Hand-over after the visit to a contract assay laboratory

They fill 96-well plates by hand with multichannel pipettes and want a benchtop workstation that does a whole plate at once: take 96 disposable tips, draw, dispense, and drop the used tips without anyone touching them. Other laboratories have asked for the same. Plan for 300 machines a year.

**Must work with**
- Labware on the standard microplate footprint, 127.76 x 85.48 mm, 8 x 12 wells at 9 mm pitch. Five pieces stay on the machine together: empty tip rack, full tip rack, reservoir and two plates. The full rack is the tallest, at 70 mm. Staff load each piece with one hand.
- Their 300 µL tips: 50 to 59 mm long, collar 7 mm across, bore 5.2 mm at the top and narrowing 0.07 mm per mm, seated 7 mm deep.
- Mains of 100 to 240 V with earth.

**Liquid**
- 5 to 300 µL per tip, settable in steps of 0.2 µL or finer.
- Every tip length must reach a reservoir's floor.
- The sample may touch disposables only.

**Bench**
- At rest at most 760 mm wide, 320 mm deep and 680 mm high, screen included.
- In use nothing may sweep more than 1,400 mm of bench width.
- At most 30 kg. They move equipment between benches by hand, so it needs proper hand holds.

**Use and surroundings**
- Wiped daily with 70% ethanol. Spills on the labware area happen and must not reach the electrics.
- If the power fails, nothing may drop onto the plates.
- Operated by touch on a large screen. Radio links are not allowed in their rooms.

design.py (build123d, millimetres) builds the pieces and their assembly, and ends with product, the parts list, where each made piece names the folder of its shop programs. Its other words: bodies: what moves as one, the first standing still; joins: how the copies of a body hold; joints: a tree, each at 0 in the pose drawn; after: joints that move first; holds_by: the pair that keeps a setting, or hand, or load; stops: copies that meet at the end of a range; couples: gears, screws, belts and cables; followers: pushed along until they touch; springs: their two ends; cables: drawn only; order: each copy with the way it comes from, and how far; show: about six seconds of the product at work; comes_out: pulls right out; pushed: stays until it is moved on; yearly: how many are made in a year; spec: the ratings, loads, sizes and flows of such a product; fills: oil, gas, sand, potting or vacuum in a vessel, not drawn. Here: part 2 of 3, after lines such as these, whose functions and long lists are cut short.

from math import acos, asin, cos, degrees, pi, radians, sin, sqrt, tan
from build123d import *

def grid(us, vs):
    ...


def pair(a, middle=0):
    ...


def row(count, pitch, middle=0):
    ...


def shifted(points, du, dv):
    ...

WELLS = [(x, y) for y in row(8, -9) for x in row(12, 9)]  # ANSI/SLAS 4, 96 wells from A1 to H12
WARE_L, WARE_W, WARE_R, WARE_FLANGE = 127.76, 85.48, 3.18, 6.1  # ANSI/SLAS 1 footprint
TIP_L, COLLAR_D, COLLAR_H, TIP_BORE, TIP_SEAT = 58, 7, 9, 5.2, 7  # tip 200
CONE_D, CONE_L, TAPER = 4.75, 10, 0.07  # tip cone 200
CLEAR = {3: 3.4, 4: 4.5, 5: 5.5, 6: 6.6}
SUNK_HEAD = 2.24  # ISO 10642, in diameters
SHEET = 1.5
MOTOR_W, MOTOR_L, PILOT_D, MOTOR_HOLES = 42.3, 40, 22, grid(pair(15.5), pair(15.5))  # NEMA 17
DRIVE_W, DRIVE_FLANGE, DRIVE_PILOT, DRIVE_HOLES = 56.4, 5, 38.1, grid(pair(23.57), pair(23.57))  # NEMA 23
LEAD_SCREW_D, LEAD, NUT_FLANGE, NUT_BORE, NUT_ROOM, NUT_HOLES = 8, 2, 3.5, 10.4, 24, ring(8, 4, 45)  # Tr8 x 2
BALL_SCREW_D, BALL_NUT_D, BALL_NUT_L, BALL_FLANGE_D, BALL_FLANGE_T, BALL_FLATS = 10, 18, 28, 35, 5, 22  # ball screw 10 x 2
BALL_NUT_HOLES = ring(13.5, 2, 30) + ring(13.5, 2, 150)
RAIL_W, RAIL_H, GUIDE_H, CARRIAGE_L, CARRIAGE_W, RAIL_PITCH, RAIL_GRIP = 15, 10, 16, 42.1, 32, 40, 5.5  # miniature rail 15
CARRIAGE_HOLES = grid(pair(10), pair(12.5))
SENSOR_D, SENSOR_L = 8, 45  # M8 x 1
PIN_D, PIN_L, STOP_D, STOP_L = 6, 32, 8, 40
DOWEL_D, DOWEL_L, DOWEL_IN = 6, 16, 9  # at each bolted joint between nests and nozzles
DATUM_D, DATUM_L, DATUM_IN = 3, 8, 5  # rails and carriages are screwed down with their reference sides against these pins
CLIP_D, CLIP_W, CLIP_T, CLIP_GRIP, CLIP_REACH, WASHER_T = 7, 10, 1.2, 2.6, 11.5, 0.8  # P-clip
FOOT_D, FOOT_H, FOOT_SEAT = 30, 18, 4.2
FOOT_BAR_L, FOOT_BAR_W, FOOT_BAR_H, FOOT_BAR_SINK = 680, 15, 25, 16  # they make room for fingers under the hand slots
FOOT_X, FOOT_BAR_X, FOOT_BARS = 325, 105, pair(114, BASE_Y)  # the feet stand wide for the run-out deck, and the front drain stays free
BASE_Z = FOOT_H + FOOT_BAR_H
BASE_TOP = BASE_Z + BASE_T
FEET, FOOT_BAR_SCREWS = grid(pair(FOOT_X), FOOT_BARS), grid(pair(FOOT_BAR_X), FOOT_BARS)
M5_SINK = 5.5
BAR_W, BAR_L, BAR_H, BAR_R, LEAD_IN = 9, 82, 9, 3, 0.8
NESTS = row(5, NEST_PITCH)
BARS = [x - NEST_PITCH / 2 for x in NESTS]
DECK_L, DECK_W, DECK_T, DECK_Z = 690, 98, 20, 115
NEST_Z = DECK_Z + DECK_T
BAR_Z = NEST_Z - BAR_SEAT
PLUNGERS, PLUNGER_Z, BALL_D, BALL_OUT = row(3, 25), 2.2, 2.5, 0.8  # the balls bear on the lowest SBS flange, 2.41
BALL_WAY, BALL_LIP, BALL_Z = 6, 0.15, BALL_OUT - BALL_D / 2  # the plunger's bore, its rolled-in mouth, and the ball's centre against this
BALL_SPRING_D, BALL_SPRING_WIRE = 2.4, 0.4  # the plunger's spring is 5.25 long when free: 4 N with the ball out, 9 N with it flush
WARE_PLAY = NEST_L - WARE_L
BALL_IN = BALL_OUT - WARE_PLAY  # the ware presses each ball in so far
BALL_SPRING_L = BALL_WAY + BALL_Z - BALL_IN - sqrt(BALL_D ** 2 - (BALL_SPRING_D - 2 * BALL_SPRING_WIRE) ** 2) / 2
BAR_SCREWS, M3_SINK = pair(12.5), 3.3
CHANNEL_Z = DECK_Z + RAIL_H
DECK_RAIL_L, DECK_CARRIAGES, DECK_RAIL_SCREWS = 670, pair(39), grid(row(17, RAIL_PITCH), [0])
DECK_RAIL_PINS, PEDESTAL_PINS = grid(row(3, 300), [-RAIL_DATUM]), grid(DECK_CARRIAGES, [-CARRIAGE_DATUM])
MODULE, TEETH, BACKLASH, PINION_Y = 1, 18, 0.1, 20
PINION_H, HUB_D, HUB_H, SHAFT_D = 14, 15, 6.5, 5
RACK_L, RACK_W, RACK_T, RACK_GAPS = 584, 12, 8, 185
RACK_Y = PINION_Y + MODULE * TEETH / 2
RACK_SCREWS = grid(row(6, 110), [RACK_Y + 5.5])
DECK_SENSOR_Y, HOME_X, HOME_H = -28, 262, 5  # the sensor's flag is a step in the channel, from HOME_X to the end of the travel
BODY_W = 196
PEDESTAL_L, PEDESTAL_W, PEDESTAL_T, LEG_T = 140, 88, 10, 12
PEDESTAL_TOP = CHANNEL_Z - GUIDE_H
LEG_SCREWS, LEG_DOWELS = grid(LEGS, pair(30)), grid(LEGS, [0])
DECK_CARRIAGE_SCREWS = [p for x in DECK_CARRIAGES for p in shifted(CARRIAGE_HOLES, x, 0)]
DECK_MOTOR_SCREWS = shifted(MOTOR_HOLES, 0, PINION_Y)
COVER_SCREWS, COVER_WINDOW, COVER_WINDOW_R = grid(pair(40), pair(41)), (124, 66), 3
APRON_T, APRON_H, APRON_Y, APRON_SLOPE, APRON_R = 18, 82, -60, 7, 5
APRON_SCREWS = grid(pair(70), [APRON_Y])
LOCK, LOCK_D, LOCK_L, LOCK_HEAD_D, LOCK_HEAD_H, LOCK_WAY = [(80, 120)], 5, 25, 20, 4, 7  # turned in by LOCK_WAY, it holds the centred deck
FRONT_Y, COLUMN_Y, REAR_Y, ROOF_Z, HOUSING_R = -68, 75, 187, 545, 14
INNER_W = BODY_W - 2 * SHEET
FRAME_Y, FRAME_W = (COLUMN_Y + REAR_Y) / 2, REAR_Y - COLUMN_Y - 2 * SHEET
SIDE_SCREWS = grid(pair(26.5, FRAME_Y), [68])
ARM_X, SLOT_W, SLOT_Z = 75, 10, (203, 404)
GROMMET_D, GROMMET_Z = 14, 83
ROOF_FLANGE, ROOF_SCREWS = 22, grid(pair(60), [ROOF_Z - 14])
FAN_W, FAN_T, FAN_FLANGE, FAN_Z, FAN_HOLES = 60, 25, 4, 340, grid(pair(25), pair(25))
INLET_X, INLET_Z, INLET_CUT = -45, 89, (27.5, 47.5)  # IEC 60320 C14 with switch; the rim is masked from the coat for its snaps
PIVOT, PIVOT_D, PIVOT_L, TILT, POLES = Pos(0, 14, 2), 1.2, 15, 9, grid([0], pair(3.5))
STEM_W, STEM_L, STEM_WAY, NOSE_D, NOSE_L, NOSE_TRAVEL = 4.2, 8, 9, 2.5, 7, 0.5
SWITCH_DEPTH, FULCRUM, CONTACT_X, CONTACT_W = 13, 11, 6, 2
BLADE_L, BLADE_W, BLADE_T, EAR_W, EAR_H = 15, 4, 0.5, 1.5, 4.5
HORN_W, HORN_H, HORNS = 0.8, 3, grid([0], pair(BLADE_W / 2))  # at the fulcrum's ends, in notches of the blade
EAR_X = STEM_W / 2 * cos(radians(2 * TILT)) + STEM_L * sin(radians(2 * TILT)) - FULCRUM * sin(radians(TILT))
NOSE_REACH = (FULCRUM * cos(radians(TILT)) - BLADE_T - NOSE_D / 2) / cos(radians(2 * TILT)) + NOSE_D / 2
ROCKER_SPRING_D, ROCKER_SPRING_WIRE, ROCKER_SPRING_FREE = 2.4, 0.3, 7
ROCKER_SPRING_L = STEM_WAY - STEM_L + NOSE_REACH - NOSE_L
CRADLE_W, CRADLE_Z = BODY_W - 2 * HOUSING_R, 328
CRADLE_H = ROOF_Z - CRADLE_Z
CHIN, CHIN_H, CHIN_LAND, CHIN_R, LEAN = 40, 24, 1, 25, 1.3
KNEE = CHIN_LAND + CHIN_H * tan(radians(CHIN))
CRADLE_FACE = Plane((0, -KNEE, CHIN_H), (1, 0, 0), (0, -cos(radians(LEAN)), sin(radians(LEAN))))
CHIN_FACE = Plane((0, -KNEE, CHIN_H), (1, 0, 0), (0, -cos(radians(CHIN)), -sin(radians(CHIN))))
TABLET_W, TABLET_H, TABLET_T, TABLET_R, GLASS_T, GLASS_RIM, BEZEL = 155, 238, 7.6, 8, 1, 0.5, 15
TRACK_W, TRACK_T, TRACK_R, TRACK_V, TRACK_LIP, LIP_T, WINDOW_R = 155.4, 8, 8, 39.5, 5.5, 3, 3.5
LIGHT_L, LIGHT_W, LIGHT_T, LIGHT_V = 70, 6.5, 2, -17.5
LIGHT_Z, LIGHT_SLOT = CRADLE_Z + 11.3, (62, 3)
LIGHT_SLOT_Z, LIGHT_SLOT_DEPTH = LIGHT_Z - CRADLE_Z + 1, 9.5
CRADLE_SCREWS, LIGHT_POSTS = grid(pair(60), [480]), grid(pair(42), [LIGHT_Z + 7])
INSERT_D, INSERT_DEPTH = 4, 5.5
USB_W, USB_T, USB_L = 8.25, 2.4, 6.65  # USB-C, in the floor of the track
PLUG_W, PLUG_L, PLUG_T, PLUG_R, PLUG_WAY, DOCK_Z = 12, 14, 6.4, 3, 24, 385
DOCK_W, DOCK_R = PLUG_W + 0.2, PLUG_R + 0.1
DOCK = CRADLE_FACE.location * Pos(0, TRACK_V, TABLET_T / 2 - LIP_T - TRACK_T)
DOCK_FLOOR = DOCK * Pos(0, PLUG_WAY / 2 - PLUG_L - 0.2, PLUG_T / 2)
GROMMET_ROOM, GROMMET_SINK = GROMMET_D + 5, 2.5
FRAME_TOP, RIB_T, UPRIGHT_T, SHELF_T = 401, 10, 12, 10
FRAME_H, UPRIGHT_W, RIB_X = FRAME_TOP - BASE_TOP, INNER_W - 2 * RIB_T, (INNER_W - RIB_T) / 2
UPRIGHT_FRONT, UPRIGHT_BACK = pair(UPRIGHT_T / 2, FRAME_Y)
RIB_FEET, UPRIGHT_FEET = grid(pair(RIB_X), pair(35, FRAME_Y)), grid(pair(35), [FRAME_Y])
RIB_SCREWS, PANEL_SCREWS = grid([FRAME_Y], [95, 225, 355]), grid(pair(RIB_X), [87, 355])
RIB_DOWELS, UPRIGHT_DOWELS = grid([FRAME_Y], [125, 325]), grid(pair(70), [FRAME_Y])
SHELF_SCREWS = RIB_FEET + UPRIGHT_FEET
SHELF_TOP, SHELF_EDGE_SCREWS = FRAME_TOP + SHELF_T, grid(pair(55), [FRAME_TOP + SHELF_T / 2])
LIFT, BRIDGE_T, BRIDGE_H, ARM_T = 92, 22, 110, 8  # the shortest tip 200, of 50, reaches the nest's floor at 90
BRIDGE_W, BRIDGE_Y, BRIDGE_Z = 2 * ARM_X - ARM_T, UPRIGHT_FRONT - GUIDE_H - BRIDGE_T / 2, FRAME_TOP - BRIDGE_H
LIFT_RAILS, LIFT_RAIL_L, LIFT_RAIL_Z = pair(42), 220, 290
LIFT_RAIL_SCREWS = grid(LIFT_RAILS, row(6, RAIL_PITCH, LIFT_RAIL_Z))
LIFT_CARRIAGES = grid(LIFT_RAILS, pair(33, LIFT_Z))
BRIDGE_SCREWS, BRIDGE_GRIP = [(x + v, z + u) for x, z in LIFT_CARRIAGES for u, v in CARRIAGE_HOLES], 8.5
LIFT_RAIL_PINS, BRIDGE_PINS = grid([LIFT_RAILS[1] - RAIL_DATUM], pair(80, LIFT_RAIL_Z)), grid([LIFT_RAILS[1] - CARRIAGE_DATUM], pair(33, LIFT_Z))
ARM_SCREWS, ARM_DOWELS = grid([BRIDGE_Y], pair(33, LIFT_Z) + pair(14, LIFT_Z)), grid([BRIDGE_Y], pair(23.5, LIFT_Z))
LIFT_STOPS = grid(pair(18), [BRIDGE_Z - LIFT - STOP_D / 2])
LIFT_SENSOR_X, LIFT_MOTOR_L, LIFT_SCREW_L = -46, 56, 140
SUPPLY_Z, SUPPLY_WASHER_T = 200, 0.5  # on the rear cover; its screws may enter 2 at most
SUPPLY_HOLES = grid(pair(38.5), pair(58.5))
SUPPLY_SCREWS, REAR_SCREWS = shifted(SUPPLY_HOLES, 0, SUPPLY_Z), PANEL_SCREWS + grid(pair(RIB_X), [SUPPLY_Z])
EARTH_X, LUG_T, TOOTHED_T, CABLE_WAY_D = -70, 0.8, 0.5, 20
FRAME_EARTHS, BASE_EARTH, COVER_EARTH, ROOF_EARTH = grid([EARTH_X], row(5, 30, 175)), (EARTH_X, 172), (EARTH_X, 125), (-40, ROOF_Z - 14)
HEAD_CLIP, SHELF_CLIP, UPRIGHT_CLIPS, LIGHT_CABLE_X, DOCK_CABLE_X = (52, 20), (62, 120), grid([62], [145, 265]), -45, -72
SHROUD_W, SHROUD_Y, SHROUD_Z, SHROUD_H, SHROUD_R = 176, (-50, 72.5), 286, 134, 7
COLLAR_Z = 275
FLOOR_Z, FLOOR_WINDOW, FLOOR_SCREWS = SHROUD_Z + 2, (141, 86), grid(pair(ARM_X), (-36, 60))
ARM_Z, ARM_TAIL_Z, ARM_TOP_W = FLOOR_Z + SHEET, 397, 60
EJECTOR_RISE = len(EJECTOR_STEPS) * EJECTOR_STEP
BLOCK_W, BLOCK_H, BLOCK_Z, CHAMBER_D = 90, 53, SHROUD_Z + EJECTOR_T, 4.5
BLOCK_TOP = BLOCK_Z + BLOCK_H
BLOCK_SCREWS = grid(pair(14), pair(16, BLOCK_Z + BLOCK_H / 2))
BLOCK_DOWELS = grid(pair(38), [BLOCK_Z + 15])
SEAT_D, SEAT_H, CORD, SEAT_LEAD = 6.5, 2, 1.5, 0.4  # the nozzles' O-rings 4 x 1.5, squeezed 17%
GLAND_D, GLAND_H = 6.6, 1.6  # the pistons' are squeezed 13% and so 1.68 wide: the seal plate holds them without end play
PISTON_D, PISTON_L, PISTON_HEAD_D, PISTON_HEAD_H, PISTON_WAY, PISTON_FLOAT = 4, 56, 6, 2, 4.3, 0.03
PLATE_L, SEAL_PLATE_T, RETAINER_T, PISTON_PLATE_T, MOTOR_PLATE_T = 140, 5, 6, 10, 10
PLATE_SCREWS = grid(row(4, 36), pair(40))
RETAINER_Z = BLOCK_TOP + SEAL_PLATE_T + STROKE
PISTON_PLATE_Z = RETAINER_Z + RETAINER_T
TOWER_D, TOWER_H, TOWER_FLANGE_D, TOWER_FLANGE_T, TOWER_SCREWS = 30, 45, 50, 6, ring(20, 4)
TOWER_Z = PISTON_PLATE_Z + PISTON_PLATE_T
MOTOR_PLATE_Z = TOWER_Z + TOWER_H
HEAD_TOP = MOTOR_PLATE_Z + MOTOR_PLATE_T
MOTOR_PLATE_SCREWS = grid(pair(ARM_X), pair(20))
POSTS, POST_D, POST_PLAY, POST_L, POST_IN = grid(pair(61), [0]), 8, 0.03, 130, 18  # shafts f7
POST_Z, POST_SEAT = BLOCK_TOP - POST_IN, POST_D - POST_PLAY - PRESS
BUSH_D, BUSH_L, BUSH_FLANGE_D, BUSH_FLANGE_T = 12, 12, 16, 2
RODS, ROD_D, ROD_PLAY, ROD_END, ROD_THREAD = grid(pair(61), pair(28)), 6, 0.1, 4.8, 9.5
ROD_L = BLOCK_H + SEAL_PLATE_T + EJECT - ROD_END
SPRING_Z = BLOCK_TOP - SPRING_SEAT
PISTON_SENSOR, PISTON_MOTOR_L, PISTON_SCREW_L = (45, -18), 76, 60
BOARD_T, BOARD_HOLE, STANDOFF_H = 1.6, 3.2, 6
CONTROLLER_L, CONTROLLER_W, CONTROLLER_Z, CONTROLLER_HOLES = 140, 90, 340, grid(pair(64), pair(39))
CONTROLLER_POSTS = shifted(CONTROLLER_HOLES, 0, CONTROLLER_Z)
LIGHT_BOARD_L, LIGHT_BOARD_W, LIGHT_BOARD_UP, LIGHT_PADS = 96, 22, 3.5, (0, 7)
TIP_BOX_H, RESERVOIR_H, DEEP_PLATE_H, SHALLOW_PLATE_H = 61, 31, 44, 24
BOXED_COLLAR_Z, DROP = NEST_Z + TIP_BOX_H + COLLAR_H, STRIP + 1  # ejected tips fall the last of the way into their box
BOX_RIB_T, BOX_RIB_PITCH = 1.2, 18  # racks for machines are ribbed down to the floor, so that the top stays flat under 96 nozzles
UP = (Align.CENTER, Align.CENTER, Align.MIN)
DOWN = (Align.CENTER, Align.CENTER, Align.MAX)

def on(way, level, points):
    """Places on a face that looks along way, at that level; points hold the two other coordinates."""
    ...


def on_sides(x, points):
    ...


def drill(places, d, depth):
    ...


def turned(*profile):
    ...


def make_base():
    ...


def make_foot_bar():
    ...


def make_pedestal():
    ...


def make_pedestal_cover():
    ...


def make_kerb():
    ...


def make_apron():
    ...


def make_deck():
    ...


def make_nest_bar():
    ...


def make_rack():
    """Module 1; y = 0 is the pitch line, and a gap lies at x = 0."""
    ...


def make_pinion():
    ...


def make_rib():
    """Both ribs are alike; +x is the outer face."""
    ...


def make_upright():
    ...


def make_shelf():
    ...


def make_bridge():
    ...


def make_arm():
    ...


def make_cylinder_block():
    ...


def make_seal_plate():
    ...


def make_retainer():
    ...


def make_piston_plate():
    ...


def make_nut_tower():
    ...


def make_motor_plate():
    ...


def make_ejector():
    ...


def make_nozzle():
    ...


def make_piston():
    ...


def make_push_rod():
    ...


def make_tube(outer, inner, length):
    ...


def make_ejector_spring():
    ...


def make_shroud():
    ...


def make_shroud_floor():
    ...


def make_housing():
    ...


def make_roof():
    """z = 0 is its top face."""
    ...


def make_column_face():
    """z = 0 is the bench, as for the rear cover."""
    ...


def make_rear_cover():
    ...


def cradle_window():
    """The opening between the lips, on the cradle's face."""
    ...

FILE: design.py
def make_cradle():
    top = KNEE - (CRADLE_H - CHIN_H) * tan(radians(LEAN))
    with BuildPart() as cradle:
        with BuildSketch(Plane.YZ) as side:
            Polygon((0, 0), (0, CRADLE_H), (-top, CRADLE_H), (-KNEE, CHIN_H), (-CHIN_LAND, 0), align=None)
            fillet(side.vertices().sort_by(Axis.X)[0], CHIN_R)
        extrude(amount=CRADLE_W / 2, both=True)
        with BuildSketch(CRADLE_FACE):
            add(cradle_window())
        extrude(amount=-LIP_T, mode=Mode.SUBTRACT)
        with BuildSketch(CRADLE_FACE.offset(-LIP_T)):
            with Locations((0, TRACK_V)):
                RectangleRounded(TRACK_W, CRADLE_H, TRACK_R, align=(Align.CENTER, Align.MIN))
        extrude(amount=-TRACK_T, mode=Mode.SUBTRACT)
        with BuildSketch(CHIN_FACE):
            with Locations((0, LIGHT_V)):
                SlotOverall(LIGHT_L, LIGHT_W)
        extrude(amount=-LIGHT_T, mode=Mode.SUBTRACT)
        with BuildSketch(Plane.XZ):
            with Locations((0, LIGHT_SLOT_Z)):
                SlotOverall(*LIGHT_SLOT)
        extrude(amount=LIGHT_SLOT_DEPTH, mode=Mode.SUBTRACT)
        with BuildSketch(Plane(DOCK_FLOOR)):
            RectangleRounded(DOCK_W, PLUG_WAY, DOCK_R)
        extrude(amount=-KNEE, mode=Mode.SUBTRACT)
        drill(on("+Y", 0, [(0, DOCK_Z - CRADLE_Z)]), GROMMET_ROOM, GROMMET_SINK)
        drill(on("+Y", 0, shifted(CRADLE_SCREWS + LIGHT_POSTS, 0, -CRADLE_Z)), INSERT_D, INSERT_DEPTH)
    return cradle.part


def make_light_bar():
    with BuildPart() as bar:
        with BuildSketch():
            SlotOverall(LIGHT_L - 0.3, LIGHT_W - 0.3)
        extrude(amount=LIGHT_T)
    return bar.part


def board(length, width, holes):
    with BuildPart() as bare:
        with BuildSketch():
            RectangleRounded(length, width, 2)
        extrude(amount=BOARD_T)
        drill(on("+Z", BOARD_T, holes), BOARD_HOLE, BOARD_T)
    return bare.part


def make_controller():
    return board(CONTROLLER_L, CONTROLLER_W, CONTROLLER_HOLES)


def make_light_board():
    return board(LIGHT_BOARD_L, LIGHT_BOARD_W, shifted(LIGHT_POSTS, 0, -LIGHT_Z - LIGHT_BOARD_UP))


# Bought parts

def make_screw(standard, d, length):
    r = d / 2
    head = {"ISO4762": [(0.75 * d + 0.5, 0), (0.75 * d + 0.5, d), (0, d)],
            "ISO7380": [(0.95 * d, 0), (0.95 * d, 0.1 * d), (0.7 * d, 0.4 * d), (0.4 * d, 0.55 * d), (0, 0.55 * d)],
            "ISO10642": [(SUNK_HEAD * r, 0), (0, 0)], "ISO4026": [(0, 0)]}[standard]
    neck = -(SUNK_HEAD - 1) * r if standard == "ISO10642" else 0
    with BuildPart() as screw:
        add(turned((0, -length), (0.8 * r, -length), (r, 0.2 * r - length), (r, neck), *head))
        with BuildSketch(Plane.XY.offset(head[-1][1])):
            RegularPolygon({"ISO4762": 0.4, "ISO4026": 0.25}.get(standard, 0.32) * d, 6, major_radius=False)
        extrude(amount=-0.4 * d, mode=Mode.SUBTRACT)
    return screw.part


def make_nut(d, across, height):
    with BuildPart() as nut:
        with BuildSketch():
            RegularPolygon(across / 2, 6, major_radius=False)
            Circle(d / 2, mode=Mode.SUBTRACT)
        extrude(amount=height)
    return nut.part


def make_standoff():
    with BuildPart() as post:
        add(make_nut(3, 5.5, STANDOFF_H))
        Cylinder(2, 1.5, align=UP)
        Cylinder(1.5, 6, align=DOWN)
    return post.part


def make_pin(d, length):
    return turned((0, 0), (0.4 * d, 0), (d / 2, 0.1 * d), (d / 2, length - 0.1 * d), (0.4 * d, length), (0, length))


def make_pull_dowel():
    with BuildPart() as pin:
        add(make_pin(DOWEL_D, DOWEL_L))
        drill(on("+Z", DOWEL_L, [(0, 0)]), 4, 6)
    return pin.part


def make_bush():
    """As pressed in, where its bore closes to H7; z = 0 is the flange's underside."""
    bore, body, rim, end = (POST_D + 0.01) / 2, (BUSH_D + 0.04) / 2, BUSH_FLANGE_D / 2, BUSH_FLANGE_T - BUSH_L
    return turned((bore, end), (body, end), (body, 0), (rim, 0), (rim, BUSH_FLANGE_T), (bore, BUSH_FLANGE_T))


def make_insert():
    return turned((1.5, -4), (INSERT_D / 2, -4), (INSERT_D / 2, 0), (1.5, 0))


def make_clinch_nut():
    return turned((1.5, -0.9), (2.1, -0.9), (2.1, 0), (3.15, 0), (3.15, 1.5), (1.5, 1.5))


def make_o_ring():
    return Torus((PISTON_D + CORD) / 2, CORD / 2)


def make_deck_lock():
    """z = 0 is the underside of its knurled head, which is drawn plain."""
    r, head = LOCK_D / 2, LOCK_HEAD_D / 2
    return turned((0, -LOCK_L), (0.8 * r, -LOCK_L), (r, 0.2 * r - LOCK_L), (r, 0), (head, 0), (head, LOCK_HEAD_H), (0, LOCK_HEAD_H))


def make_foot():
    return turned((2.65, 0), (2.65, -FOOT_SEAT), (5.5, -FOOT_SEAT), (5.5, -FOOT_H), (10.5, -FOOT_H), (11.7, 1 - FOOT_H), (FOOT_D / 2, 0))


def rail_bar(length, play=0):
    w, n, h = RAIL_W / 2 + play, 6.3 + play, RAIL_H + play
    with BuildPart() as bar:
        with BuildSketch(Plane.YZ):
            Polygon((0, 0), (w, 0), (w, 4.5), (n, 5.8), (n, 6.8), (w, 8), (w, h), (0, h), align=None)
            mirror(about=Plane.YZ)
        extrude(amount=length / 2, both=True)
    return bar.part


def make_rail(length):
    with BuildPart() as rail:
        add(rail_bar(length))
        holes = on("+Z", RAIL_H, grid(row((length - 12) // RAIL_PITCH + 1, RAIL_PITCH), [0]))
        drill(holes, 3.5, RAIL_H)
        drill(holes, 6, RAIL_H - RAIL_GRIP)
    return rail.part


def make_carriage():
    with BuildPart() as carriage:
        with Locations((0, 0, 4)):
            Box(26.7, CARRIAGE_W, GUIDE_H - 4, align=UP)
            Box(CARRIAGE_L, 31, GUIDE_H - 4.6, align=UP)
        add(rail_bar(CARRIAGE_L, 0.05), mode=Mode.SUBTRACT)
        drill(on("+Z", GUIDE_H, CARRIAGE_HOLES), 3, 4)
    return carriage.part


def make_deck_motor():
    with BuildPart() as motor:
        Box(MOTOR_W, MOTOR_W, MOTOR_L, align=DOWN)
        chamfer(motor.edges().filter_by(Axis.Z), 4.5)
        Cylinder(PILOT_D / 2, 2, align=UP)
        drill(on("+Z", 2, [(0, 0)]), SHAFT_D + 0.1, 9)
        drill(on("+Z", 0, MOTOR_HOLES), 3, 4.5)
    return motor.part


def make_screw_motor(length, d):
    with BuildPart() as motor:
        Box(DRIVE_W, DRIVE_W, length, align=DOWN)
        chamfer(motor.edges().filter_by(Axis.Z), 4)
        with BuildSketch(Plane.XY.offset(-DRIVE_FLANGE)):
            with GridLocations(DRIVE_W, DRIVE_W, 2, 2):
                RectangleRounded(18.9, 18.9, 4.8)
        extrude(amount=-length, mode=Mode.SUBTRACT)
        Cylinder(DRIVE_PILOT / 2, 1.6, align=UP)
        drill(on("+Z", 1.6, [(0, 0)]), d + 0.1, 8.6)
        drill(on("+Z", 0, DRIVE_HOLES), 5.1, DRIVE_FLANGE)
    return motor.part


def make_motor_shaft():
    with BuildPart() as shaft:
        add(Pos(0, 0, -6.9) * make_pin(SHAFT_D, 30.9))
        with Locations((-SHAFT_D / 2, 0, 9)):
            Box(1, SHAFT_D, 15, align=UP, mode=Mode.SUBTRACT)
    return shaft.part


def make_lead_screw(length, d):
    return turned((0, -6.9), (d / 2, -6.9), (d / 2, length - 0.8), (d / 2 - 0.8, length), (0, length))


def make_lead_nut():
    with BuildPart() as nut:
        add(turned((4, -10), (5.1, -10), (5.1, 0), (11, 0), (11, NUT_FLANGE), (5.1, NUT_FLANGE), (5.1, 5), (4, 5)))
        drill(on("-Z", 0, NUT_HOLES), 3.5, NUT_FLANGE)
    return nut.part


def make_ball_nut():
    with BuildPart() as nut:
        with BuildSketch():
            Circle(BALL_FLANGE_D / 2)
            Rectangle(BALL_FLANGE_D + 1, BALL_FLATS, mode=Mode.INTERSECT)
        extrude(amount=BALL_FLANGE_T)
        Cylinder(BALL_NUT_D / 2, BALL_NUT_L - BALL_FLANGE_T, align=DOWN)
        Hole(BALL_SCREW_D / 2)
        drill(on("-Z", 0, BALL_NUT_HOLES), CLEAR[4], BALL_FLANGE_T)
    return nut.part


def make_plunger():
    with BuildPart() as body:
        Cylinder(2, BAR_W, align=DOWN)
        drill(on("+Z", 0, [(0, 0)]), sqrt(BALL_D ** 2 - 4 * (BALL_Z + BALL_LIP) ** 2), BALL_LIP)
        drill(on("+Z", -BALL_LIP, [(0, 0)]), BALL_D + 0.04, BALL_WAY - BALL_LIP)
        with Locations((0, 0, -BAR_W)):
            Box(4, 0.6, 0.7, align=UP, mode=Mode.SUBTRACT)
    return body.part


def make_plunger_ball():
    with BuildPart() as ball:
        with Locations((0, 0, BALL_Z)):
            Sphere(BALL_D / 2)
    return ball.part


def make_plunger_spring():
    return make_tube(BALL_SPRING_D, BALL_SPRING_D - 2 * BALL_SPRING_WIRE, BALL_SPRING_L)  # a coil, drawn as its envelope


def make_supply():
    with BuildPart() as supply:
        Box(97, 159, 30, align=UP)
        with Locations((0, -71, 17)):
            Box(97, 17, 13, align=UP, mode=Mode.SUBTRACT)  # terminals
        with Locations(*[(x, -71, 17) for x in row(7, 9.5)]):
            Cylinder(3.3, 2.5, align=UP)
        drill(on("-Z", 0, SUPPLY_HOLES), 3, 2.5)
    return supply.part


def make_inlet():
    with BuildPart() as inlet:
        with BuildSketch():
            RectangleRounded(31, 51.5, 2)
        extrude(amount=3)
        with BuildSketch():
            RectangleRounded(INLET_CUT[0] - 0.4, INLET_CUT[1] - 0.4, 2.3)
        extrude(amount=-24)
        with BuildSketch(Plane.XY.offset(3)):
            Polygon((-12.3, -21.8), (12.3, -21.8), (12.3, -10.2), (7.3, -5.2), (-7.3, -5.2), (-12.3, -10.2), align=None)
        extrude(amount=-16.5, mode=Mode.SUBTRACT)
        with Locations((-7, -15.5, -14), (7, -15.5, -14), (0, -11.5, -14)):
            Box(2, 4, 15.5, align=UP)
        with Locations((-4, 14, -24), (4, 14, -24), (0, -11.5, -24)):
            Box(0.8, 4.8, 8, align=DOWN)
        with Locations(PIVOT):
            Box(19.2, 13, 2 * SWITCH_DEPTH, mode=Mode.SUBTRACT)
            Cylinder(PIVOT_D / 2 + 0.02, PIVOT_L + 0.2, rotation=(90, 0, 0), mode=Mode.SUBTRACT)
        with BuildSketch(*[Plane(PIVOT * Location((*p, -SWITCH_DEPTH), (90, 0, 0))) for p in POLES]):  # each blade's fulcrum, fixed contact and rest, drawn in one with the case
            rise = SWITCH_DEPTH - FULCRUM
            Polygon((-CONTACT_W / 2, 0), (CONTACT_W / 2, 0), (0, rise), align=None)
            with GridLocations(2 * CONTACT_X, 1, 2, 1):
                Rectangle(CONTACT_W, rise - (CONTACT_X + CONTACT_W / 2) * tan(radians(TILT)), align=(Align.CENTER, Align.MIN))
        extrude(amount=BLADE_W / 2, both=True)
        with Locations(*[PIVOT * Pos(*p, -SWITCH_DEPTH) for p in POLES]), Locations(*HORNS):
            Box(HORN_W, HORN_W, HORN_H, align=UP)
        with BuildSketch(Plane.XZ):  # snaps
            Polygon((13.25, -SHEET - 0.1), (13.25, -SHEET - 7), (14.5, -SHEET - 0.1), align=None)
            mirror(about=Plane.YZ)
        extrude(amount=4, both=True)
    return inlet.part


def make_rocker():
    with BuildPart() as rocker:
        with BuildSketch(Plane.XZ):
            Polygon((-8.8, 3.2), (-8.2, -3), (8.2, -3), (8.8, 3.2), (0, 1.8), align=None)
            Rectangle(STEM_W, STEM_L, align=(Align.CENTER, Align.MAX))
        extrude(amount=6.45, both=True)
        Cylinder(PIVOT_D / 2, PIVOT_L, rotation=(90, 0, 0))
        drill(on("-Z", -STEM_L, POLES), NOSE_D + 0.1, STEM_WAY)
    return rocker.part


def make_rocker_plunger():
    with BuildPart() as plunger:
        Cylinder(NOSE_D / 2, NOSE_L - NOSE_D / 2, align=DOWN)
        with Locations((0, 0, NOSE_D / 2 - NOSE_L)):
            Sphere(NOSE_D / 2)
    return plunger.part


def make_rocker_spring():
    return make_tube(ROCKER_SPRING_D, ROCKER_SPRING_D - 2 * ROCKER_SPRING_WIRE, ROCKER_SPRING_L)  # a coil, drawn as its envelope


def make_contact_blade():
    """A see-saw about y; the rocker's stem ends its swing on the ears."""
    with BuildPart() as blade:
        Box(BLADE_L, BLADE_W, BLADE_T, align=UP)
        with GridLocations(2 * EAR_X + BLADE_T, 1, 2, 1):
            Box(BLADE_T, EAR_W, EAR_H, align=UP)
        with Locations(*HORNS):
            Box(HORN_W + 0.2, HORN_W + 0.2, BLADE_T, align=UP, mode=Mode.SUBTRACT)
    return blade.part


def make_fan():
    with BuildPart() as fan:
        with BuildSketch():
            RectangleRounded(FAN_W, FAN_W, 4)
            Circle(28.5, mode=Mode.SUBTRACT)
        extrude(amount=FAN_T)
        with BuildSketch(Plane.XY.offset(FAN_FLANGE)):
            Rectangle(FAN_W, FAN_W)
            Circle(FAN_W / 2 - 0.1, mode=Mode.SUBTRACT)
        extrude(amount=FAN_T - 2 * FAN_FLANGE, mode=Mode.SUBTRACT)
        Box(FAN_W, 3.8, 3, align=UP)
        Cylinder(15.5, FAN_T - 0.5, align=UP)
        with PolarLocations(21, 7):  # the rotor is drawn in one with the frame
            with Locations((0, 0, 14)):
                Box(13, 1, 22, rotation=(45, 0, 0))
        drill(on("-Z", 0, FAN_HOLES), 4.3, FAN_T)
    return fan.part


def make_ring_terminal():
    with BuildPart() as lug:
        add(make_tube(8, 4.3, LUG_T))
        with Locations((0, -3.3, 0)):
            Box(4, 4, LUG_T, align=(Align.CENTER, Align.MAX, Align.MIN))
        with Locations((0, -11.5, 2.2)):
            Cylinder(2.2, 10, rotation=(90, 0, 0))
    return lug.part


def make_cable_clip():
    """The cable runs along y, and the screw is at +x."""
    r, bend, end = (CLIP_D + CLIP_T) / 2, 1 + CLIP_T / 2, CLIP_REACH + CLIP_W / 2
    middle, leg = r + CLIP_T / 2, CLIP_GRIP - CLIP_T / 2
    fall = degrees(asin((middle - leg - bend) / (r + bend)))
    knee = (r + bend) * cos(radians(fall))
    with BuildPart() as clip:
        with BuildLine(Plane.XZ) as path:
            Line((end, CLIP_T / 2), (0, CLIP_T / 2))
            CenterArc((0, middle), r, -90, -270 - fall)
            CenterArc((knee, leg + bend), bend, 180 - fall, 90 + fall)
            Line((knee, leg), (end, leg))
        with BuildSketch(Plane((end, 0, CLIP_T / 2), (0, 1, 0), (-1, 0, 0))):
            Rectangle(CLIP_W, CLIP_T)
        sweep(path=path.line)
        drill(on("+Z", CLIP_GRIP + 1, [(CLIP_REACH, 0)]), 4.4, CLIP_GRIP + 1)
        fillet(clip.edges().filter_by(Axis.Z).group_by(Axis.X)[-1], 0.4 * CLIP_W)
    return clip.part


def make_adhesive_clip():
    with BuildPart() as clip:
        Box(13, 13, 1.5, align=UP)
        Box(5.5, 6, 5.7, align=UP)
        drill(on("+Y", 3, [(0, 3.1)]), 3, 6)
    return clip.part


def make_grommet():
    r = GROMMET_D / 2
    return turned((5, -2), (r + 2, -2), (r + 2, 0), (r, 0), (r, SHEET), (r + 2, SHEET), (r + 2, SHEET + 2), (5, SHEET + 2))


def make_tablet():
    with BuildPart() as tablet:
        with BuildSketch():
            RectangleRounded(TABLET_W, TABLET_H, TABLET_R, align=(Align.CENTER, Align.MIN))
        extrude(amount=TABLET_T - GLASS_T)
        fillet(tablet.edges().group_by(Axis.Z)[0], 2)
        with BuildSketch(Plane.XZ):
            with Locations((0, TABLET_T / 2)):
                SlotOverall(USB_W + 0.1, USB_T + 0.15)
        extrude(amount=-USB_L, mode=Mode.SUBTRACT)
    return tablet.part


def make_dock_plug():
    """The shell points along y, and the lead leaves at -z."""
    with BuildPart() as plug:
        with BuildSketch():
            with Locations((0, -0.2 - PLUG_L / 2)):
                RectangleRounded(PLUG_W, PLUG_L, PLUG_R)
        extrude(amount=PLUG_T / 2, both=True)
        with BuildSketch(Plane.XZ.offset(PLUG_R)):
            SlotOverall(USB_W, USB_T)
        extrude(amount=0.2 - PLUG_R - USB_L)
        chamfer(plug.edges().group_by(Axis.Y)[-1], 0.3)
    return plug.part


def make_tablet_glass():
    with BuildPart() as glass:
        with BuildSketch():
            RectangleRounded(TABLET_W, TABLET_H, TABLET_R, align=(Align.CENTER, Align.MIN))
            offset(amount=-GLASS_RIM)
        extrude(amount=GLASS_T)
        with Locations((0, TABLET_H / 2, GLASS_T)):
            Box(TABLET_W - 2 * BEZEL, TABLET_H - 2 * BEZEL, 0.1, align=DOWN, mode=Mode.SUBTRACT)
    return glass.part


def make_tip():
    """z = 0 is the collar's top face."""
    bore = TIP_BORE / 2  # the collar is thin and ribbed; it is drawn solid
    return turned((bore, 0), (bore - TAPER * 5, -10), (1.9, -28), (0.25, -TIP_L), (0.5, -TIP_L), (2.3, -28), (2.8, -COLLAR_H), (COLLAR_D / 2 - 0.3, -COLLAR_H),
                  (COLLAR_D / 2, -5), (COLLAR_D / 2, 0))


def ware(height, inset, draft=0):
    with BuildPart() as body:
        with BuildSketch():
            RectangleRounded(WARE_L, WARE_W, WARE_R)
        extrude(amount=WARE_FLANGE)
        with BuildSketch(Plane.XY.offset(WARE_FLANGE)):
            RectangleRounded(WARE_L - 2 * inset, WARE_W - 2 * inset, WARE_R)
        extrude(amount=height - WARE_FLANGE, taper=draft)
    return body.part


def make_tip_box():
    with BuildPart() as box:
        add(ware(TIP_BOX_H - 7, 0, 1.5))
        with BuildSketch():
            RectangleRounded(WARE_L - 5, WARE_W - 5, WARE_R)
        extrude(amount=TIP_BOX_H)
        Box(WARE_L - 9, WARE_W - 9, TIP_BOX_H - 4, align=UP, mode=Mode.SUBTRACT)
        with GridLocations(BOX_RIB_PITCH, 1, 5, 1):
            Box(BOX_RIB_T, WARE_W - 9, TIP_BOX_H - 4, align=UP)
        with GridLocations(1, BOX_RIB_PITCH, 1, 3):
            Box(WARE_L - 9, BOX_RIB_T, TIP_BOX_H - 4, align=UP)
        drill(on("+Z", TIP_BOX_H, WELLS), 5.8, 4)  # tip hole 200
    return box.part


def make_reservoir():
    with BuildPart() as trough:
        add(ware(RESERVOIR_H, 1.5))
        with BuildSketch(Plane.XY.offset(2)):
            RectangleRounded(WARE_L - 12, WARE_W - 10, 2)
        extrude(amount=RESERVOIR_H, mode=Mode.SUBTRACT)
    return trough.part


def make_deep_plate():
    with BuildPart() as plate:
        add(ware(DEEP_PLATE_H, 2))
        with Locations(*on("+Z", DEEP_PLATE_H, WELLS)):
            Box(8.2, 8.2, DEEP_PLATE_H - 3, align=DOWN, mode=Mode.SUBTRACT)
    return plate.part


def make_shallow_plate():
    with BuildPart() as plate:
        add(ware(SHALLOW_PLATE_H - 5, 1.3))
        add(ware(SHALLOW_PLATE_H, 2.6))
        drill(on("+Z", SHALLOW_PLATE_H, WELLS), 7, SHALLOW_PLATE_H - 3)
    return plate.part


# Places in the machine

CRADLE = Location((0, FRONT_Y, CRADLE_Z))
TABLET = CRADLE * CRADLE_FACE.location * Pos(0, TRACK_V, -LIP_T - TRACK_T)
PINION = Location((0, PINION_Y, PEDESTAL_TOP + 0.5), (0, 0, 90))
DECK_MOTOR_Z = PEDESTAL_TOP - PEDESTAL_T
LIFT_MOTOR, PISTON_MOTOR = Location((0, BRIDGE_Y, SHELF_TOP), (180, 0, 0)), Location((0, 0, HEAD_TOP), (180, 0, 0))
SENSORS = [Location((0, DECK_SENSOR_Y, CHANNEL_Z - HOME_H - 1), (180, 0, 0)), Location((LIFT_SENSOR_X, BRIDGE_Y, FRAME_TOP + 0.5)),
           Location((*PISTON_SENSOR, PISTON_PLATE_Z + PIN_L + 0.5))]
LIGHT_BOARD_Y = FRONT_Y + SHEET + STANDOFF_H + BOARD_T
LIGHT_BOARD = Location((0, LIGHT_BOARD_Y, LIGHT_Z + LIGHT_BOARD_UP), (90, 0, 0))
PLUNGER_PLACES = [p for x in BARS for p in on("+X", x + BAR_W / 2, grid(PLUNGERS, [NEST_Z + PLUNGER_Z]))]
BALL_SPRING_SEATS = [place * Pos(0, 0, -BALL_WAY) for place in PLUNGER_PLACES]
WARE_X = [x + WARE_PLAY / 2 for x in NESTS]  # the plungers push it against the right wall


def facing_back(x, y, z):
    return Plane((x, y, z), (-1, 0, 0), (0, 1, 0)).location


def on_upright(x, z):
    return Plane((x, UPRIGHT_FRONT, z), (0, 0, 1), (0, -1, 0)).location


CONTROLLER = facing_back(0, UPRIGHT_BACK + STANDOFF_H, CONTROLLER_Z)
SUPPLY, INLET = Location((0, REAR_Y - SHEET, SUPPLY_Z), (90, 0, 0)), facing_back(INLET_X, REAR_Y, INLET_Z)
ROCKER, SEE_SAW = INLET * PIVOT * Rot(0, -TILT, 0), INLET * PIVOT * Location((0, 0, -FULCRUM), (0, TILT, 0))
ROCKER_SPRING_SEATS = [ROCKER * Pos(*p, NOSE_L - NOSE_REACH) for p in POLES]
# Each earth lead has a point of its own at both ends, masked from the coat: five on the upright, then base, rear cover and roof.
EARTH_POINTS = [*[facing_back(x, UPRIGHT_BACK, z) for x, z in FRAME_EARTHS], Location((*BASE_EARTH, BASE_TOP)),
                *[Location((x, REAR_Y - k * SHEET, z), (90, 0, 0)) for k, (x, z) in ((1, COVER_EARTH), (2, ROOF_EARTH))]]
CLIPS = [Location((*HEAD_CLIP, HEAD_TOP)), Location((*SHELF_CLIP, SHELF_TOP)), *[facing_back(x, UPRIGHT_BACK, z) for x, z in UPRIGHT_CLIPS]]
LIGHT_CLIPS, DOCK_CLIPS = ([*[facing_back(x, FRONT_Y + SHEET, z) for z in (low, 515)], *[Location((x, y, ROOF_Z - SHEET), (0, 180, 0)) for y in (-20, 130)]]
                           for x, low in ((LIGHT_CABLE_X, 385), (DOCK_CABLE_X, 410)))


def above(places, height):
    return [place * Pos(0, 0, height) for place in places]


CAP, BUTTON, SUNK = "ISO4762", "ISO7380", "ISO10642"
SCREWS = {
    "Foot screw": (CAP, 5, 10, on("-Z", FOOT_H - FOOT_SEAT, FEET)),
    "Foot bar screw": (CAP, 5, 16, on("-Z", FOOT_H + FOOT_BAR_SINK, FOOT_BAR_SCREWS)),
    "Base screw": (CAP, 5, 16, on("-Z", BASE_Z + M5_SINK, LEG_SCREWS + APRON_SCREWS + RIB_FEET + UPRIGHT_FEET)),
    "Rib screw": (CAP, 5, 16, on_sides(INNER_W / 2 - M5_SINK, RIB_SCREWS)),
    "Shelf screw": (CAP, 5, 18, on("+Z", SHELF_TOP, SHELF_SCREWS)),
    "Deck rail screw": (CAP, 3, 10, on("-Z", CHANNEL_Z - RAIL_GRIP, DECK_RAIL_SCREWS)),
    "Rack screw": (BUTTON, 3, 14, on("-Z", CHANNEL_Z - RACK_T, RACK_SCREWS)),
    "Bar screw": (CAP, 3, 10, on("+Z", BAR_Z + BAR_H - M3_SINK, grid(BARS, BAR_SCREWS))),
    "Deck carriage screw": (CAP, 3, 12, on("-Z", PEDESTAL_TOP - BRIDGE_GRIP, DECK_CARRIAGE_SCREWS)),
    "Deck motor screw": (CAP, 3, 10, on("+Z", PEDESTAL_TOP - M3_SINK, DECK_MOTOR_SCREWS)),
    "Set screw": ("ISO4026", 3, 5, [PINION * p for p in on("-X", -7, [(0, HUB_H / 2)])]),
    "Cover screw": (BUTTON, 3, 6, on("+Z", PEDESTAL_TOP + SHEET, COVER_SCREWS)),
    "Lift rail screw": (CAP, 3, 10, on("-Y", UPRIGHT_FRONT - RAIL_GRIP, LIFT_RAIL_SCREWS)),
    "Bridge screw": (CAP, 3, 12, on("-Y", UPRIGHT_FRONT - GUIDE_H - BRIDGE_GRIP, BRIDGE_SCREWS)),
    "Lift nut screw": (BUTTON, 4, 12, on("+Z", FRAME_TOP + BALL_FLANGE_T, shifted(BALL_NUT_HOLES, 0, BRIDGE_Y))),
    "Lift motor screw": (CAP, 5, 14, on("+Z", SHELF_TOP + DRIVE_FLANGE, shifted(DRIVE_HOLES, 0, BRIDGE_Y))),
    "Arm screw": (CAP, 6, 18, on_sides(ARM_X + ARM_T / 2, ARM_SCREWS)),
    "Block screw": (CAP, 5, 16, on_sides(ARM_X + ARM_T / 2, BLOCK_SCREWS)),
    "Seal plate screw": (SUNK, 3, 12, on("+Z", BLOCK_TOP + SEAL_PLATE_T, PLATE_SCREWS)),
    "Retainer screw": (CAP, 3, 12, on("+Z", TOWER_Z - M3_SINK, PLATE_SCREWS)),
    "Tower screw": (CAP, 4, 14, on("+Z", TOWER_Z + TOWER_FLANGE_T, TOWER_SCREWS)),
    "Piston nut screw": (CAP, 3, 10, on("+Z", MOTOR_PLATE_Z + NUT_FLANGE, NUT_HOLES)),
    "Piston motor screw": (CAP, 5, 14, on("+Z", HEAD_TOP + DRIVE_FLANGE, DRIVE_HOLES)),
    "Motor plate screw": (CAP, 4, 20, on("+Z", HEAD_TOP, MOTOR_PLATE_SCREWS)),
    "Ejector screw": (SUNK, 4, 14, on("-Z", SHROUD_Z + EJECTOR_RISE, RODS)),
    "Rod screw": (CAP, 4, 8, on("+Z", BLOCK_Z + ROD_L + WASHER_T, RODS)),
    "Shroud screw": (BUTTON, 3, 8, on("-Z", FLOOR_Z, FLOOR_SCREWS)),
    "Column screw": (BUTTON, 3, 8, on("-Y", COLUMN_Y, PANEL_SCREWS + SHELF_EDGE_SCREWS)),
    "Housing screw": (BUTTON, 3, 6, on_sides(BODY_W / 2, SIDE_SCREWS)),
    "Rear screw": (BUTTON, 3, 8, on("+Y", REAR_Y, REAR_SCREWS + ROOF_SCREWS)),
    "Cradle screw": (BUTTON, 3, 6, on("+Y", FRONT_Y + SHEET, CRADLE_SCREWS)),
    "Light board screw": (BUTTON, 3, 5, on("+Y", LIGHT_BOARD_Y, LIGHT_POSTS)),
    "Controller screw": (BUTTON, 3, 5, on("+Y", UPRIGHT_BACK + STANDOFF_H + BOARD_T, CONTROLLER_POSTS)),
    "Supply screw": (BUTTON, 3, 4, on("+Y", REAR_Y + SUPPLY_WASHER_T, SUPPLY_SCREWS)),
    "Earth screw": (CAP, 4, 8, above(EARTH_POINTS[:6], LUG_T + TOOTHED_T)),
    "Cover earth screw": (BUTTON, 4, 8, on("+Y", REAR_Y, [COVER_EARTH])),
    "Clip screw": (BUTTON, 4, 8, above(CLIPS, CLIP_GRIP + WASHER_T)),
    "Fan screw": (BUTTON, 4, 10, on("+Y", REAR_Y, shifted(FAN_HOLES, 0, FAN_Z))),
}

PINS = {  # size, the copy that it is pressed into, places
    "Base dowel": (DOWEL_D, DOWEL_L, "Base-1", on("+Z", BASE_TOP - DOWEL_IN, LEG_DOWELS + UPRIGHT_DOWELS)),
    "Rib dowel": (DOWEL_D, DOWEL_L, "Upright-1", on_sides(UPRIGHT_W / 2 - DOWEL_IN, RIB_DOWELS)),
    "Arm dowel": (DOWEL_D, DOWEL_L, "Bridge-1", on_sides(BRIDGE_W / 2 - DOWEL_IN, ARM_DOWELS)),
    "Head dowel": (DOWEL_D, DOWEL_L, "Cylinder block-1", on_sides(BRIDGE_W / 2 - DOWEL_IN, BLOCK_DOWELS)),
    "Deck rail pin": (DATUM_D, DATUM_L, "Deck-1", on("-Z", CHANNEL_Z + DATUM_IN, DECK_RAIL_PINS)),
    "Pedestal pin": (DATUM_D, DATUM_L, "Pedestal-1", on("+Z", PEDESTAL_TOP - DATUM_IN, PEDESTAL_PINS)),
    "Lift rail pin": (DATUM_D, DATUM_L, "Upright-1", on("-Y", UPRIGHT_FRONT + DATUM_IN, LIFT_RAIL_PINS)),
    "Bridge pin": (DATUM_D, DATUM_L, "Bridge-1", on("+Y", BRIDGE_Y + BRIDGE_T / 2 - DATUM_IN, BRIDGE_PINS)),
}


def placed(piece, places):
    return [place * piece for place in places]


def screws(name):
    return placed(make_screw(*SCREWS[name][:3]), SCREWS[name][3])


def pins(name):
    return placed(make_pin(*PINS[name][:2]), PINS[name][3])


if __name__ == "__main__":
    rib, carriage, o_ring, tip, tip_box = make_rib(), make_carriage(), make_o_ring(), make_tip(), make_tip_box()
    standoff, washer, nut = make_standoff(), make_tube(9, 4.3, WASHER_T), make_nut(4, 7, 3.2)
    assembly = Compound(children=[
        Location((0, 0, BASE_Z)) * make_base(),  # Base-1
        *placed(make_foot_bar(), [Location((0, y, FOOT_H)) for y in FOOT_BARS]),  # Foot bar
        *placed(make_foot(), on("+Z", FOOT_H, FEET)),  # Foot
        Location((0, 0, BASE_TOP)) * make_pedestal(),  # Pedestal-1
        Location((0, 0, PEDESTAL_TOP)) * make_pedestal_cover(),  # Pedestal cover-1
        Location((0, 0, PEDESTAL_TOP + SHEET)) * make_kerb(),  # Kerb-1
        Location((0, APRON_Y, BASE_TOP)) * make_apron(),  # Apron-1
        on("-Y", APRON_Y - APRON_T / 2 - LOCK_WAY, LOCK)[0] * make_deck_lock(),  # Deck lock-1
        Location((0, PINION_Y, DECK_MOTOR_Z)) * make_deck_motor(),  # Deck motor-1
        Location((0, PINION_Y, DECK_MOTOR_Z), (0, 0, 90)) * make_motor_shaft(),  # Deck motor shaft-1
        PINION * make_pinion(),  # Pinion-1
        Location((0, 0, DECK_Z)) * make_deck(),  # Deck-1
        Location((0, RACK_Y, CHANNEL_Z - RACK_T)) * make_rack(),  # Rack-1
        Location((0, 0, CHANNEL_Z), (180, 0, 0)) * make_rail(DECK_RAIL_L),  # Deck rail-1
        *[Location((x, 0, CHANNEL_Z), (180, 0, 0)) * carriage for x in DECK_CARRIAGES],  # Deck carriage
        *placed(make_nest_bar(), [Location((x, 0, BAR_Z)) for x in BARS]),  # Nest bar
        *placed(make_plunger(), PLUNGER_PLACES),  # Ball plunger
        *placed(make_plunger_ball(), above(PLUNGER_PLACES, -BALL_IN)),  # Plunger ball
        *placed(make_plunger_spring(), BALL_SPRING_SEATS),  # Plunger spring
        Location((-RIB_X, FRAME_Y, BASE_TOP), (0, 0, 180)) * rib,  # Rib-1
        Location((RIB_X, FRAME_Y, BASE_TOP)) * rib,  # Rib-2
        Location((0, FRAME_Y, BASE_TOP)) * make_upright(),  # Upright-1
        Location((0, BRIDGE_Y, FRAME_TOP)) * make_shelf(),  # Shelf-1
        *placed(make_rail(LIFT_RAIL_L), [on_upright(x, LIFT_RAIL_Z) for x in LIFT_RAILS]),  # Lift rail
        *[on_upright(x, z) * carriage for x, z in LIFT_CARRIAGES],  # Lift carriage
        *placed(make_pin(STOP_D, STOP_L), on("-Y", UPRIGHT_BACK, LIFT_STOPS)),  # Stop pin
        LIFT_MOTOR * make_screw_motor(LIFT_MOTOR_L, BALL_SCREW_D),  # Lift motor-1
        LIFT_MOTOR * make_lead_screw(LIFT_SCREW_L, BALL_SCREW_D),  # Lift lead screw-1
        Location((0, BRIDGE_Y, FRAME_TOP)) * make_ball_nut(),  # Lift nut-1
        Location((0, BRIDGE_Y, BRIDGE_Z)) * make_bridge(),  # Bridge-1
        *placed(make_arm(), [Location((x, 0, ARM_Z)) for x in pair(ARM_X)]),  # Arm
        Location((0, 0, BLOCK_Z)) * make_cylinder_block(),  # Cylinder block-1
        *placed(make_nozzle(), on("+Z", BLOCK_Z, WELLS)),  # Nozzle
        *placed(o_ring, on("+Z", BLOCK_Z + SEAT_H / 2, WELLS)),  # Nozzle seal
        *placed(o_ring, on("+Z", BLOCK_TOP - GLAND_H / 2, WELLS)),  # Piston seal
        Location((0, 0, BLOCK_TOP)) * make_seal_plate(),  # Seal plate-1
        *placed(make_piston(), on("+Z", PISTON_PLATE_Z - PISTON_L, WELLS)),  # Piston
        Location((0, 0, RETAINER_Z)) * make_retainer(),  # Retainer-1
        Location((0, 0, PISTON_PLATE_Z)) * make_piston_plate(),  # Piston plate-1
        *placed(make_bush(), on("+Z", TOWER_Z, POSTS)),  # Bush
        *placed(make_pin(POST_D - POST_PLAY, POST_L), on("+Z", POST_Z, POSTS)),  # Guide post
        Location((*PISTON_SENSOR, PISTON_PLATE_Z)) * make_pin(PIN_D, PIN_L),  # Home pin-1
        Location((0, 0, TOWER_Z)) * make_nut_tower(),  # Nut tower-1
        Location((0, 0, MOTOR_PLATE_Z)) * make_lead_nut(),  # Piston nut-1
        Location((0, 0, MOTOR_PLATE_Z)) * make_motor_plate(),  # Motor plate-1
        PISTON_MOTOR * make_screw_motor(PISTON_MOTOR_L, LEAD_SCREW_D),  # Piston motor-1
        PISTON_MOTOR * make_lead_screw(PISTON_SCREW_L, LEAD_SCREW_D),  # Piston lead screw-1
        Location((0, 0, SHROUD_Z)) * make_ejector(),  # Ejector-1
        *placed(make_push_rod(), on("+Z", BLOCK_Z, RODS)),  # Push rod
        *placed(make_ejector_spring(), on("+Z", SPRING_Z, RODS)),  # Ejector spring
        *placed(washer, on("+Z", BLOCK_Z + ROD_L, RODS)),  # Rod washer
        Location((0, 0, SHROUD_Z)) * make_shroud(),  # Shroud-1
        Location((0, 0, FLOOR_Z)) * make_shroud_floor(),  # Shroud floor-1
        *placed(Cylinder(SENSOR_D / 2, SENSOR_L, align=UP), SENSORS),  # Home sensor
        *placed(make_nut(SENSOR_D, 13, 4), on("-Z", DECK_MOTOR_Z, [(0, DECK_SENSOR_Y)]) + on("+Z", SHELF_TOP, [(LIFT_SENSOR_X, BRIDGE_Y)]) + on("+Z", HEAD_TOP, [PISTON_SENSOR])),  # Sensor nut
        Location((0, COLUMN_Y, 0)) * make_column_face(),  # Column face-1
        *placed(make_grommet(), [facing_back(0, COLUMN_Y, GROMMET_Z), facing_back(0, FRONT_Y, DOCK_Z)]),  # Grommet
        Location((0, 0, BASE_TOP)) * make_housing(),  # Housing-1
        Location((0, 0, ROOF_Z)) * make_roof(),  # Roof-1
        *placed(make_clinch_nut(), on("-Y", REAR_Y - 2 * SHEET, ROOF_SCREWS)),  # Clinch nut
        Location((0, REAR_Y, 0)) * make_rear_cover(),  # Rear cover-1
        CRADLE * make_cradle(),  # Cradle-1
        CRADLE * DOCK * make_dock_plug(),  # Dock plug-1
        *placed(make_insert(), on("+Y", FRONT_Y, CRADLE_SCREWS + LIGHT_POSTS)),  # Insert
        CRADLE * CHIN_FACE.location * Pos(0, LIGHT_V, -LIGHT_T) * make_light_bar(),  # Light bar-1
        LIGHT_BOARD * make_light_board(),  # Light board-1
        *placed(standoff, on("+Y", FRONT_Y + SHEET, LIGHT_POSTS)),  # Light standoff
        CONTROLLER * make_controller(),  # Controller-1
        *placed(standoff, on("+Y", UPRIGHT_BACK, CONTROLLER_POSTS)),  # Controller standoff
        SUPPLY * make_supply(),  # Power supply-1
        *placed(make_tube(7, 3.2, SUPPLY_WASHER_T), on("+Y", REAR_Y, SUPPLY_SCREWS)),  # Supply washer
        INLET * make_inlet(),  # Mains inlet-1
        ROCKER * make_rocker(),  # Rocker-1
        *placed(make_rocker_plunger(), ROCKER_SPRING_SEATS),  # Rocker plunger
        *placed(make_rocker_spring(), ROCKER_SPRING_SEATS),  # Rocker spring
        *placed(make_contact_blade(), [SEE_SAW * Pos(*p) for p in POLES]),  # Contact blade
        *placed(make_ring_terminal(), EARTH_POINTS),  # Earth terminal
        *placed(make_tube(8, 4.3, TOOTHED_T), above(EARTH_POINTS, LUG_T)),  # Toothed washer
        *placed(nut, above(EARTH_POINTS[6:], LUG_T + TOOTHED_T)),  # Earth nut
        EARTH_POINTS[7] * Pos(0, 0, -SHEET) * turned((0, 0), (2, 0), (2, 9.5), (1.55, 10), (0, 10)),  # Earth stud-1
        *placed(make_cable_clip(), [place * Pos(-CLIP_REACH, 0, 0) for place in CLIPS]),  # Cable clip
        *placed(washer, above(CLIPS, CLIP_GRIP)),  # Clip washer
        *placed(make_adhesive_clip(), LIGHT_CLIPS + DOCK_CLIPS),  # Adhesive clip
        Location((0, REAR_Y - SHEET, FAN_Z), (90, 0, 0)) * make_fan(),  # Fan-1
        *placed(nut, on("-Y", REAR_Y - SHEET - FAN_FLANGE, shifted(FAN_HOLES, 0, FAN_Z))),  # Fan nut
        TABLET * make_tablet(),  # Tablet-1
        TABLET * Pos(0, 0, TABLET_T - GLASS_T) * make_tablet_glass(),  # Tablet glass-1
        *[Location((x, 0, NEST_Z)) * tip_box for x in WARE_X[:2]],  # Tip box
        Location((WARE_X[3], 0, NEST_Z)) * make_reservoir(),  # Reservoir-1
        Location((WARE_X[2], 0, NEST_Z)) * make_deep_plate(),  # Deep-well plate-1
        Location((WARE_X[4], 0, NEST_Z)) * make_shallow_plate(),  # Shallow plate-1
        *placed(tip, on("+Z", COLLAR_Z, WELLS)),  # Tip
        *placed(tip, on("+Z", BOXED_COLLAR_Z, shifted(WELLS, WARE_X[1], 0))),  # Spare tip
        *pins("Base dowel"),  # Base dowel
        *pins("Rib dowel"),  # Rib dowel
        *pins("Arm dowel"),  # Arm dowel
        *placed(make_pull_dowel(), PINS["Head dowel"][3]),  # Head dowel
        *pins("Deck rail pin"),  # Deck rail pin
        *pins("Pedestal pin"),  # Pedestal pin
        *pins("Lift rail pin"),  # Lift rail pin
        *pins("Bridge pin"),  # Bridge pin
        *screws("Foot screw"),  # Foot screw
        *screws("Foot bar screw"),  # Foot bar screw
        *screws("Base screw"),  # Base screw
        *screws("Rib screw"),  # Rib screw
        *screws("Shelf screw"),  # Shelf screw
        *screws("Deck rail screw"),  # Deck rail screw
        *screws("Rack screw"),  # Rack screw
        *screws("Bar screw"),  # Bar screw
        *screws("Deck carriage screw"),  # Deck carriage screw
        *screws("Deck motor screw"),  # Deck motor screw
        *screws("Set screw"),  # Set screw
        *screws("Cover screw"),  # Cover screw
        *screws("Lift rail screw"),  # Lift rail screw
        *screws("Bridge screw"),  # Bridge screw
        *screws("Lift nut screw"),  # Lift nut screw
        *screws("Lift motor screw"),  # Lift motor screw
        *screws("Arm screw"),  # Arm screw
        *screws("Block screw"),  # Block screw
        *screws("Seal plate screw"),  # Seal plate screw
        *screws("Retainer screw"),  # Retainer screw
        *screws("Tower screw"),  # Tower screw
        *screws("Piston nut screw"),  # Piston nut screw
        *screws("Piston motor screw"),  # Piston motor screw
        *screws("Motor plate screw"),  # Motor plate screw
        *screws("Ejector screw"),  # Ejector screw
        *screws("Rod screw"),  # Rod screw
        *screws("Shroud screw"),  # Shroud screw
        *screws("Column screw"),  # Column screw
        *screws("Housing screw"),  # Housing screw
        *screws("Rear screw"),  # Rear screw
        *screws("Cradle screw"),  # Cradle screw
        *screws("Light board screw"),  # Light board screw
        *screws("Controller screw"),  # Controller screw
        *screws("Supply screw"),  # Supply screw
        *screws("Earth screw"),  # Earth screw
        *screws("Cover earth screw"),  # Cover earth screw
        *screws("Clip screw"),  # Clip screw
        *screws("Fan screw"),  # Fan screw
    ])
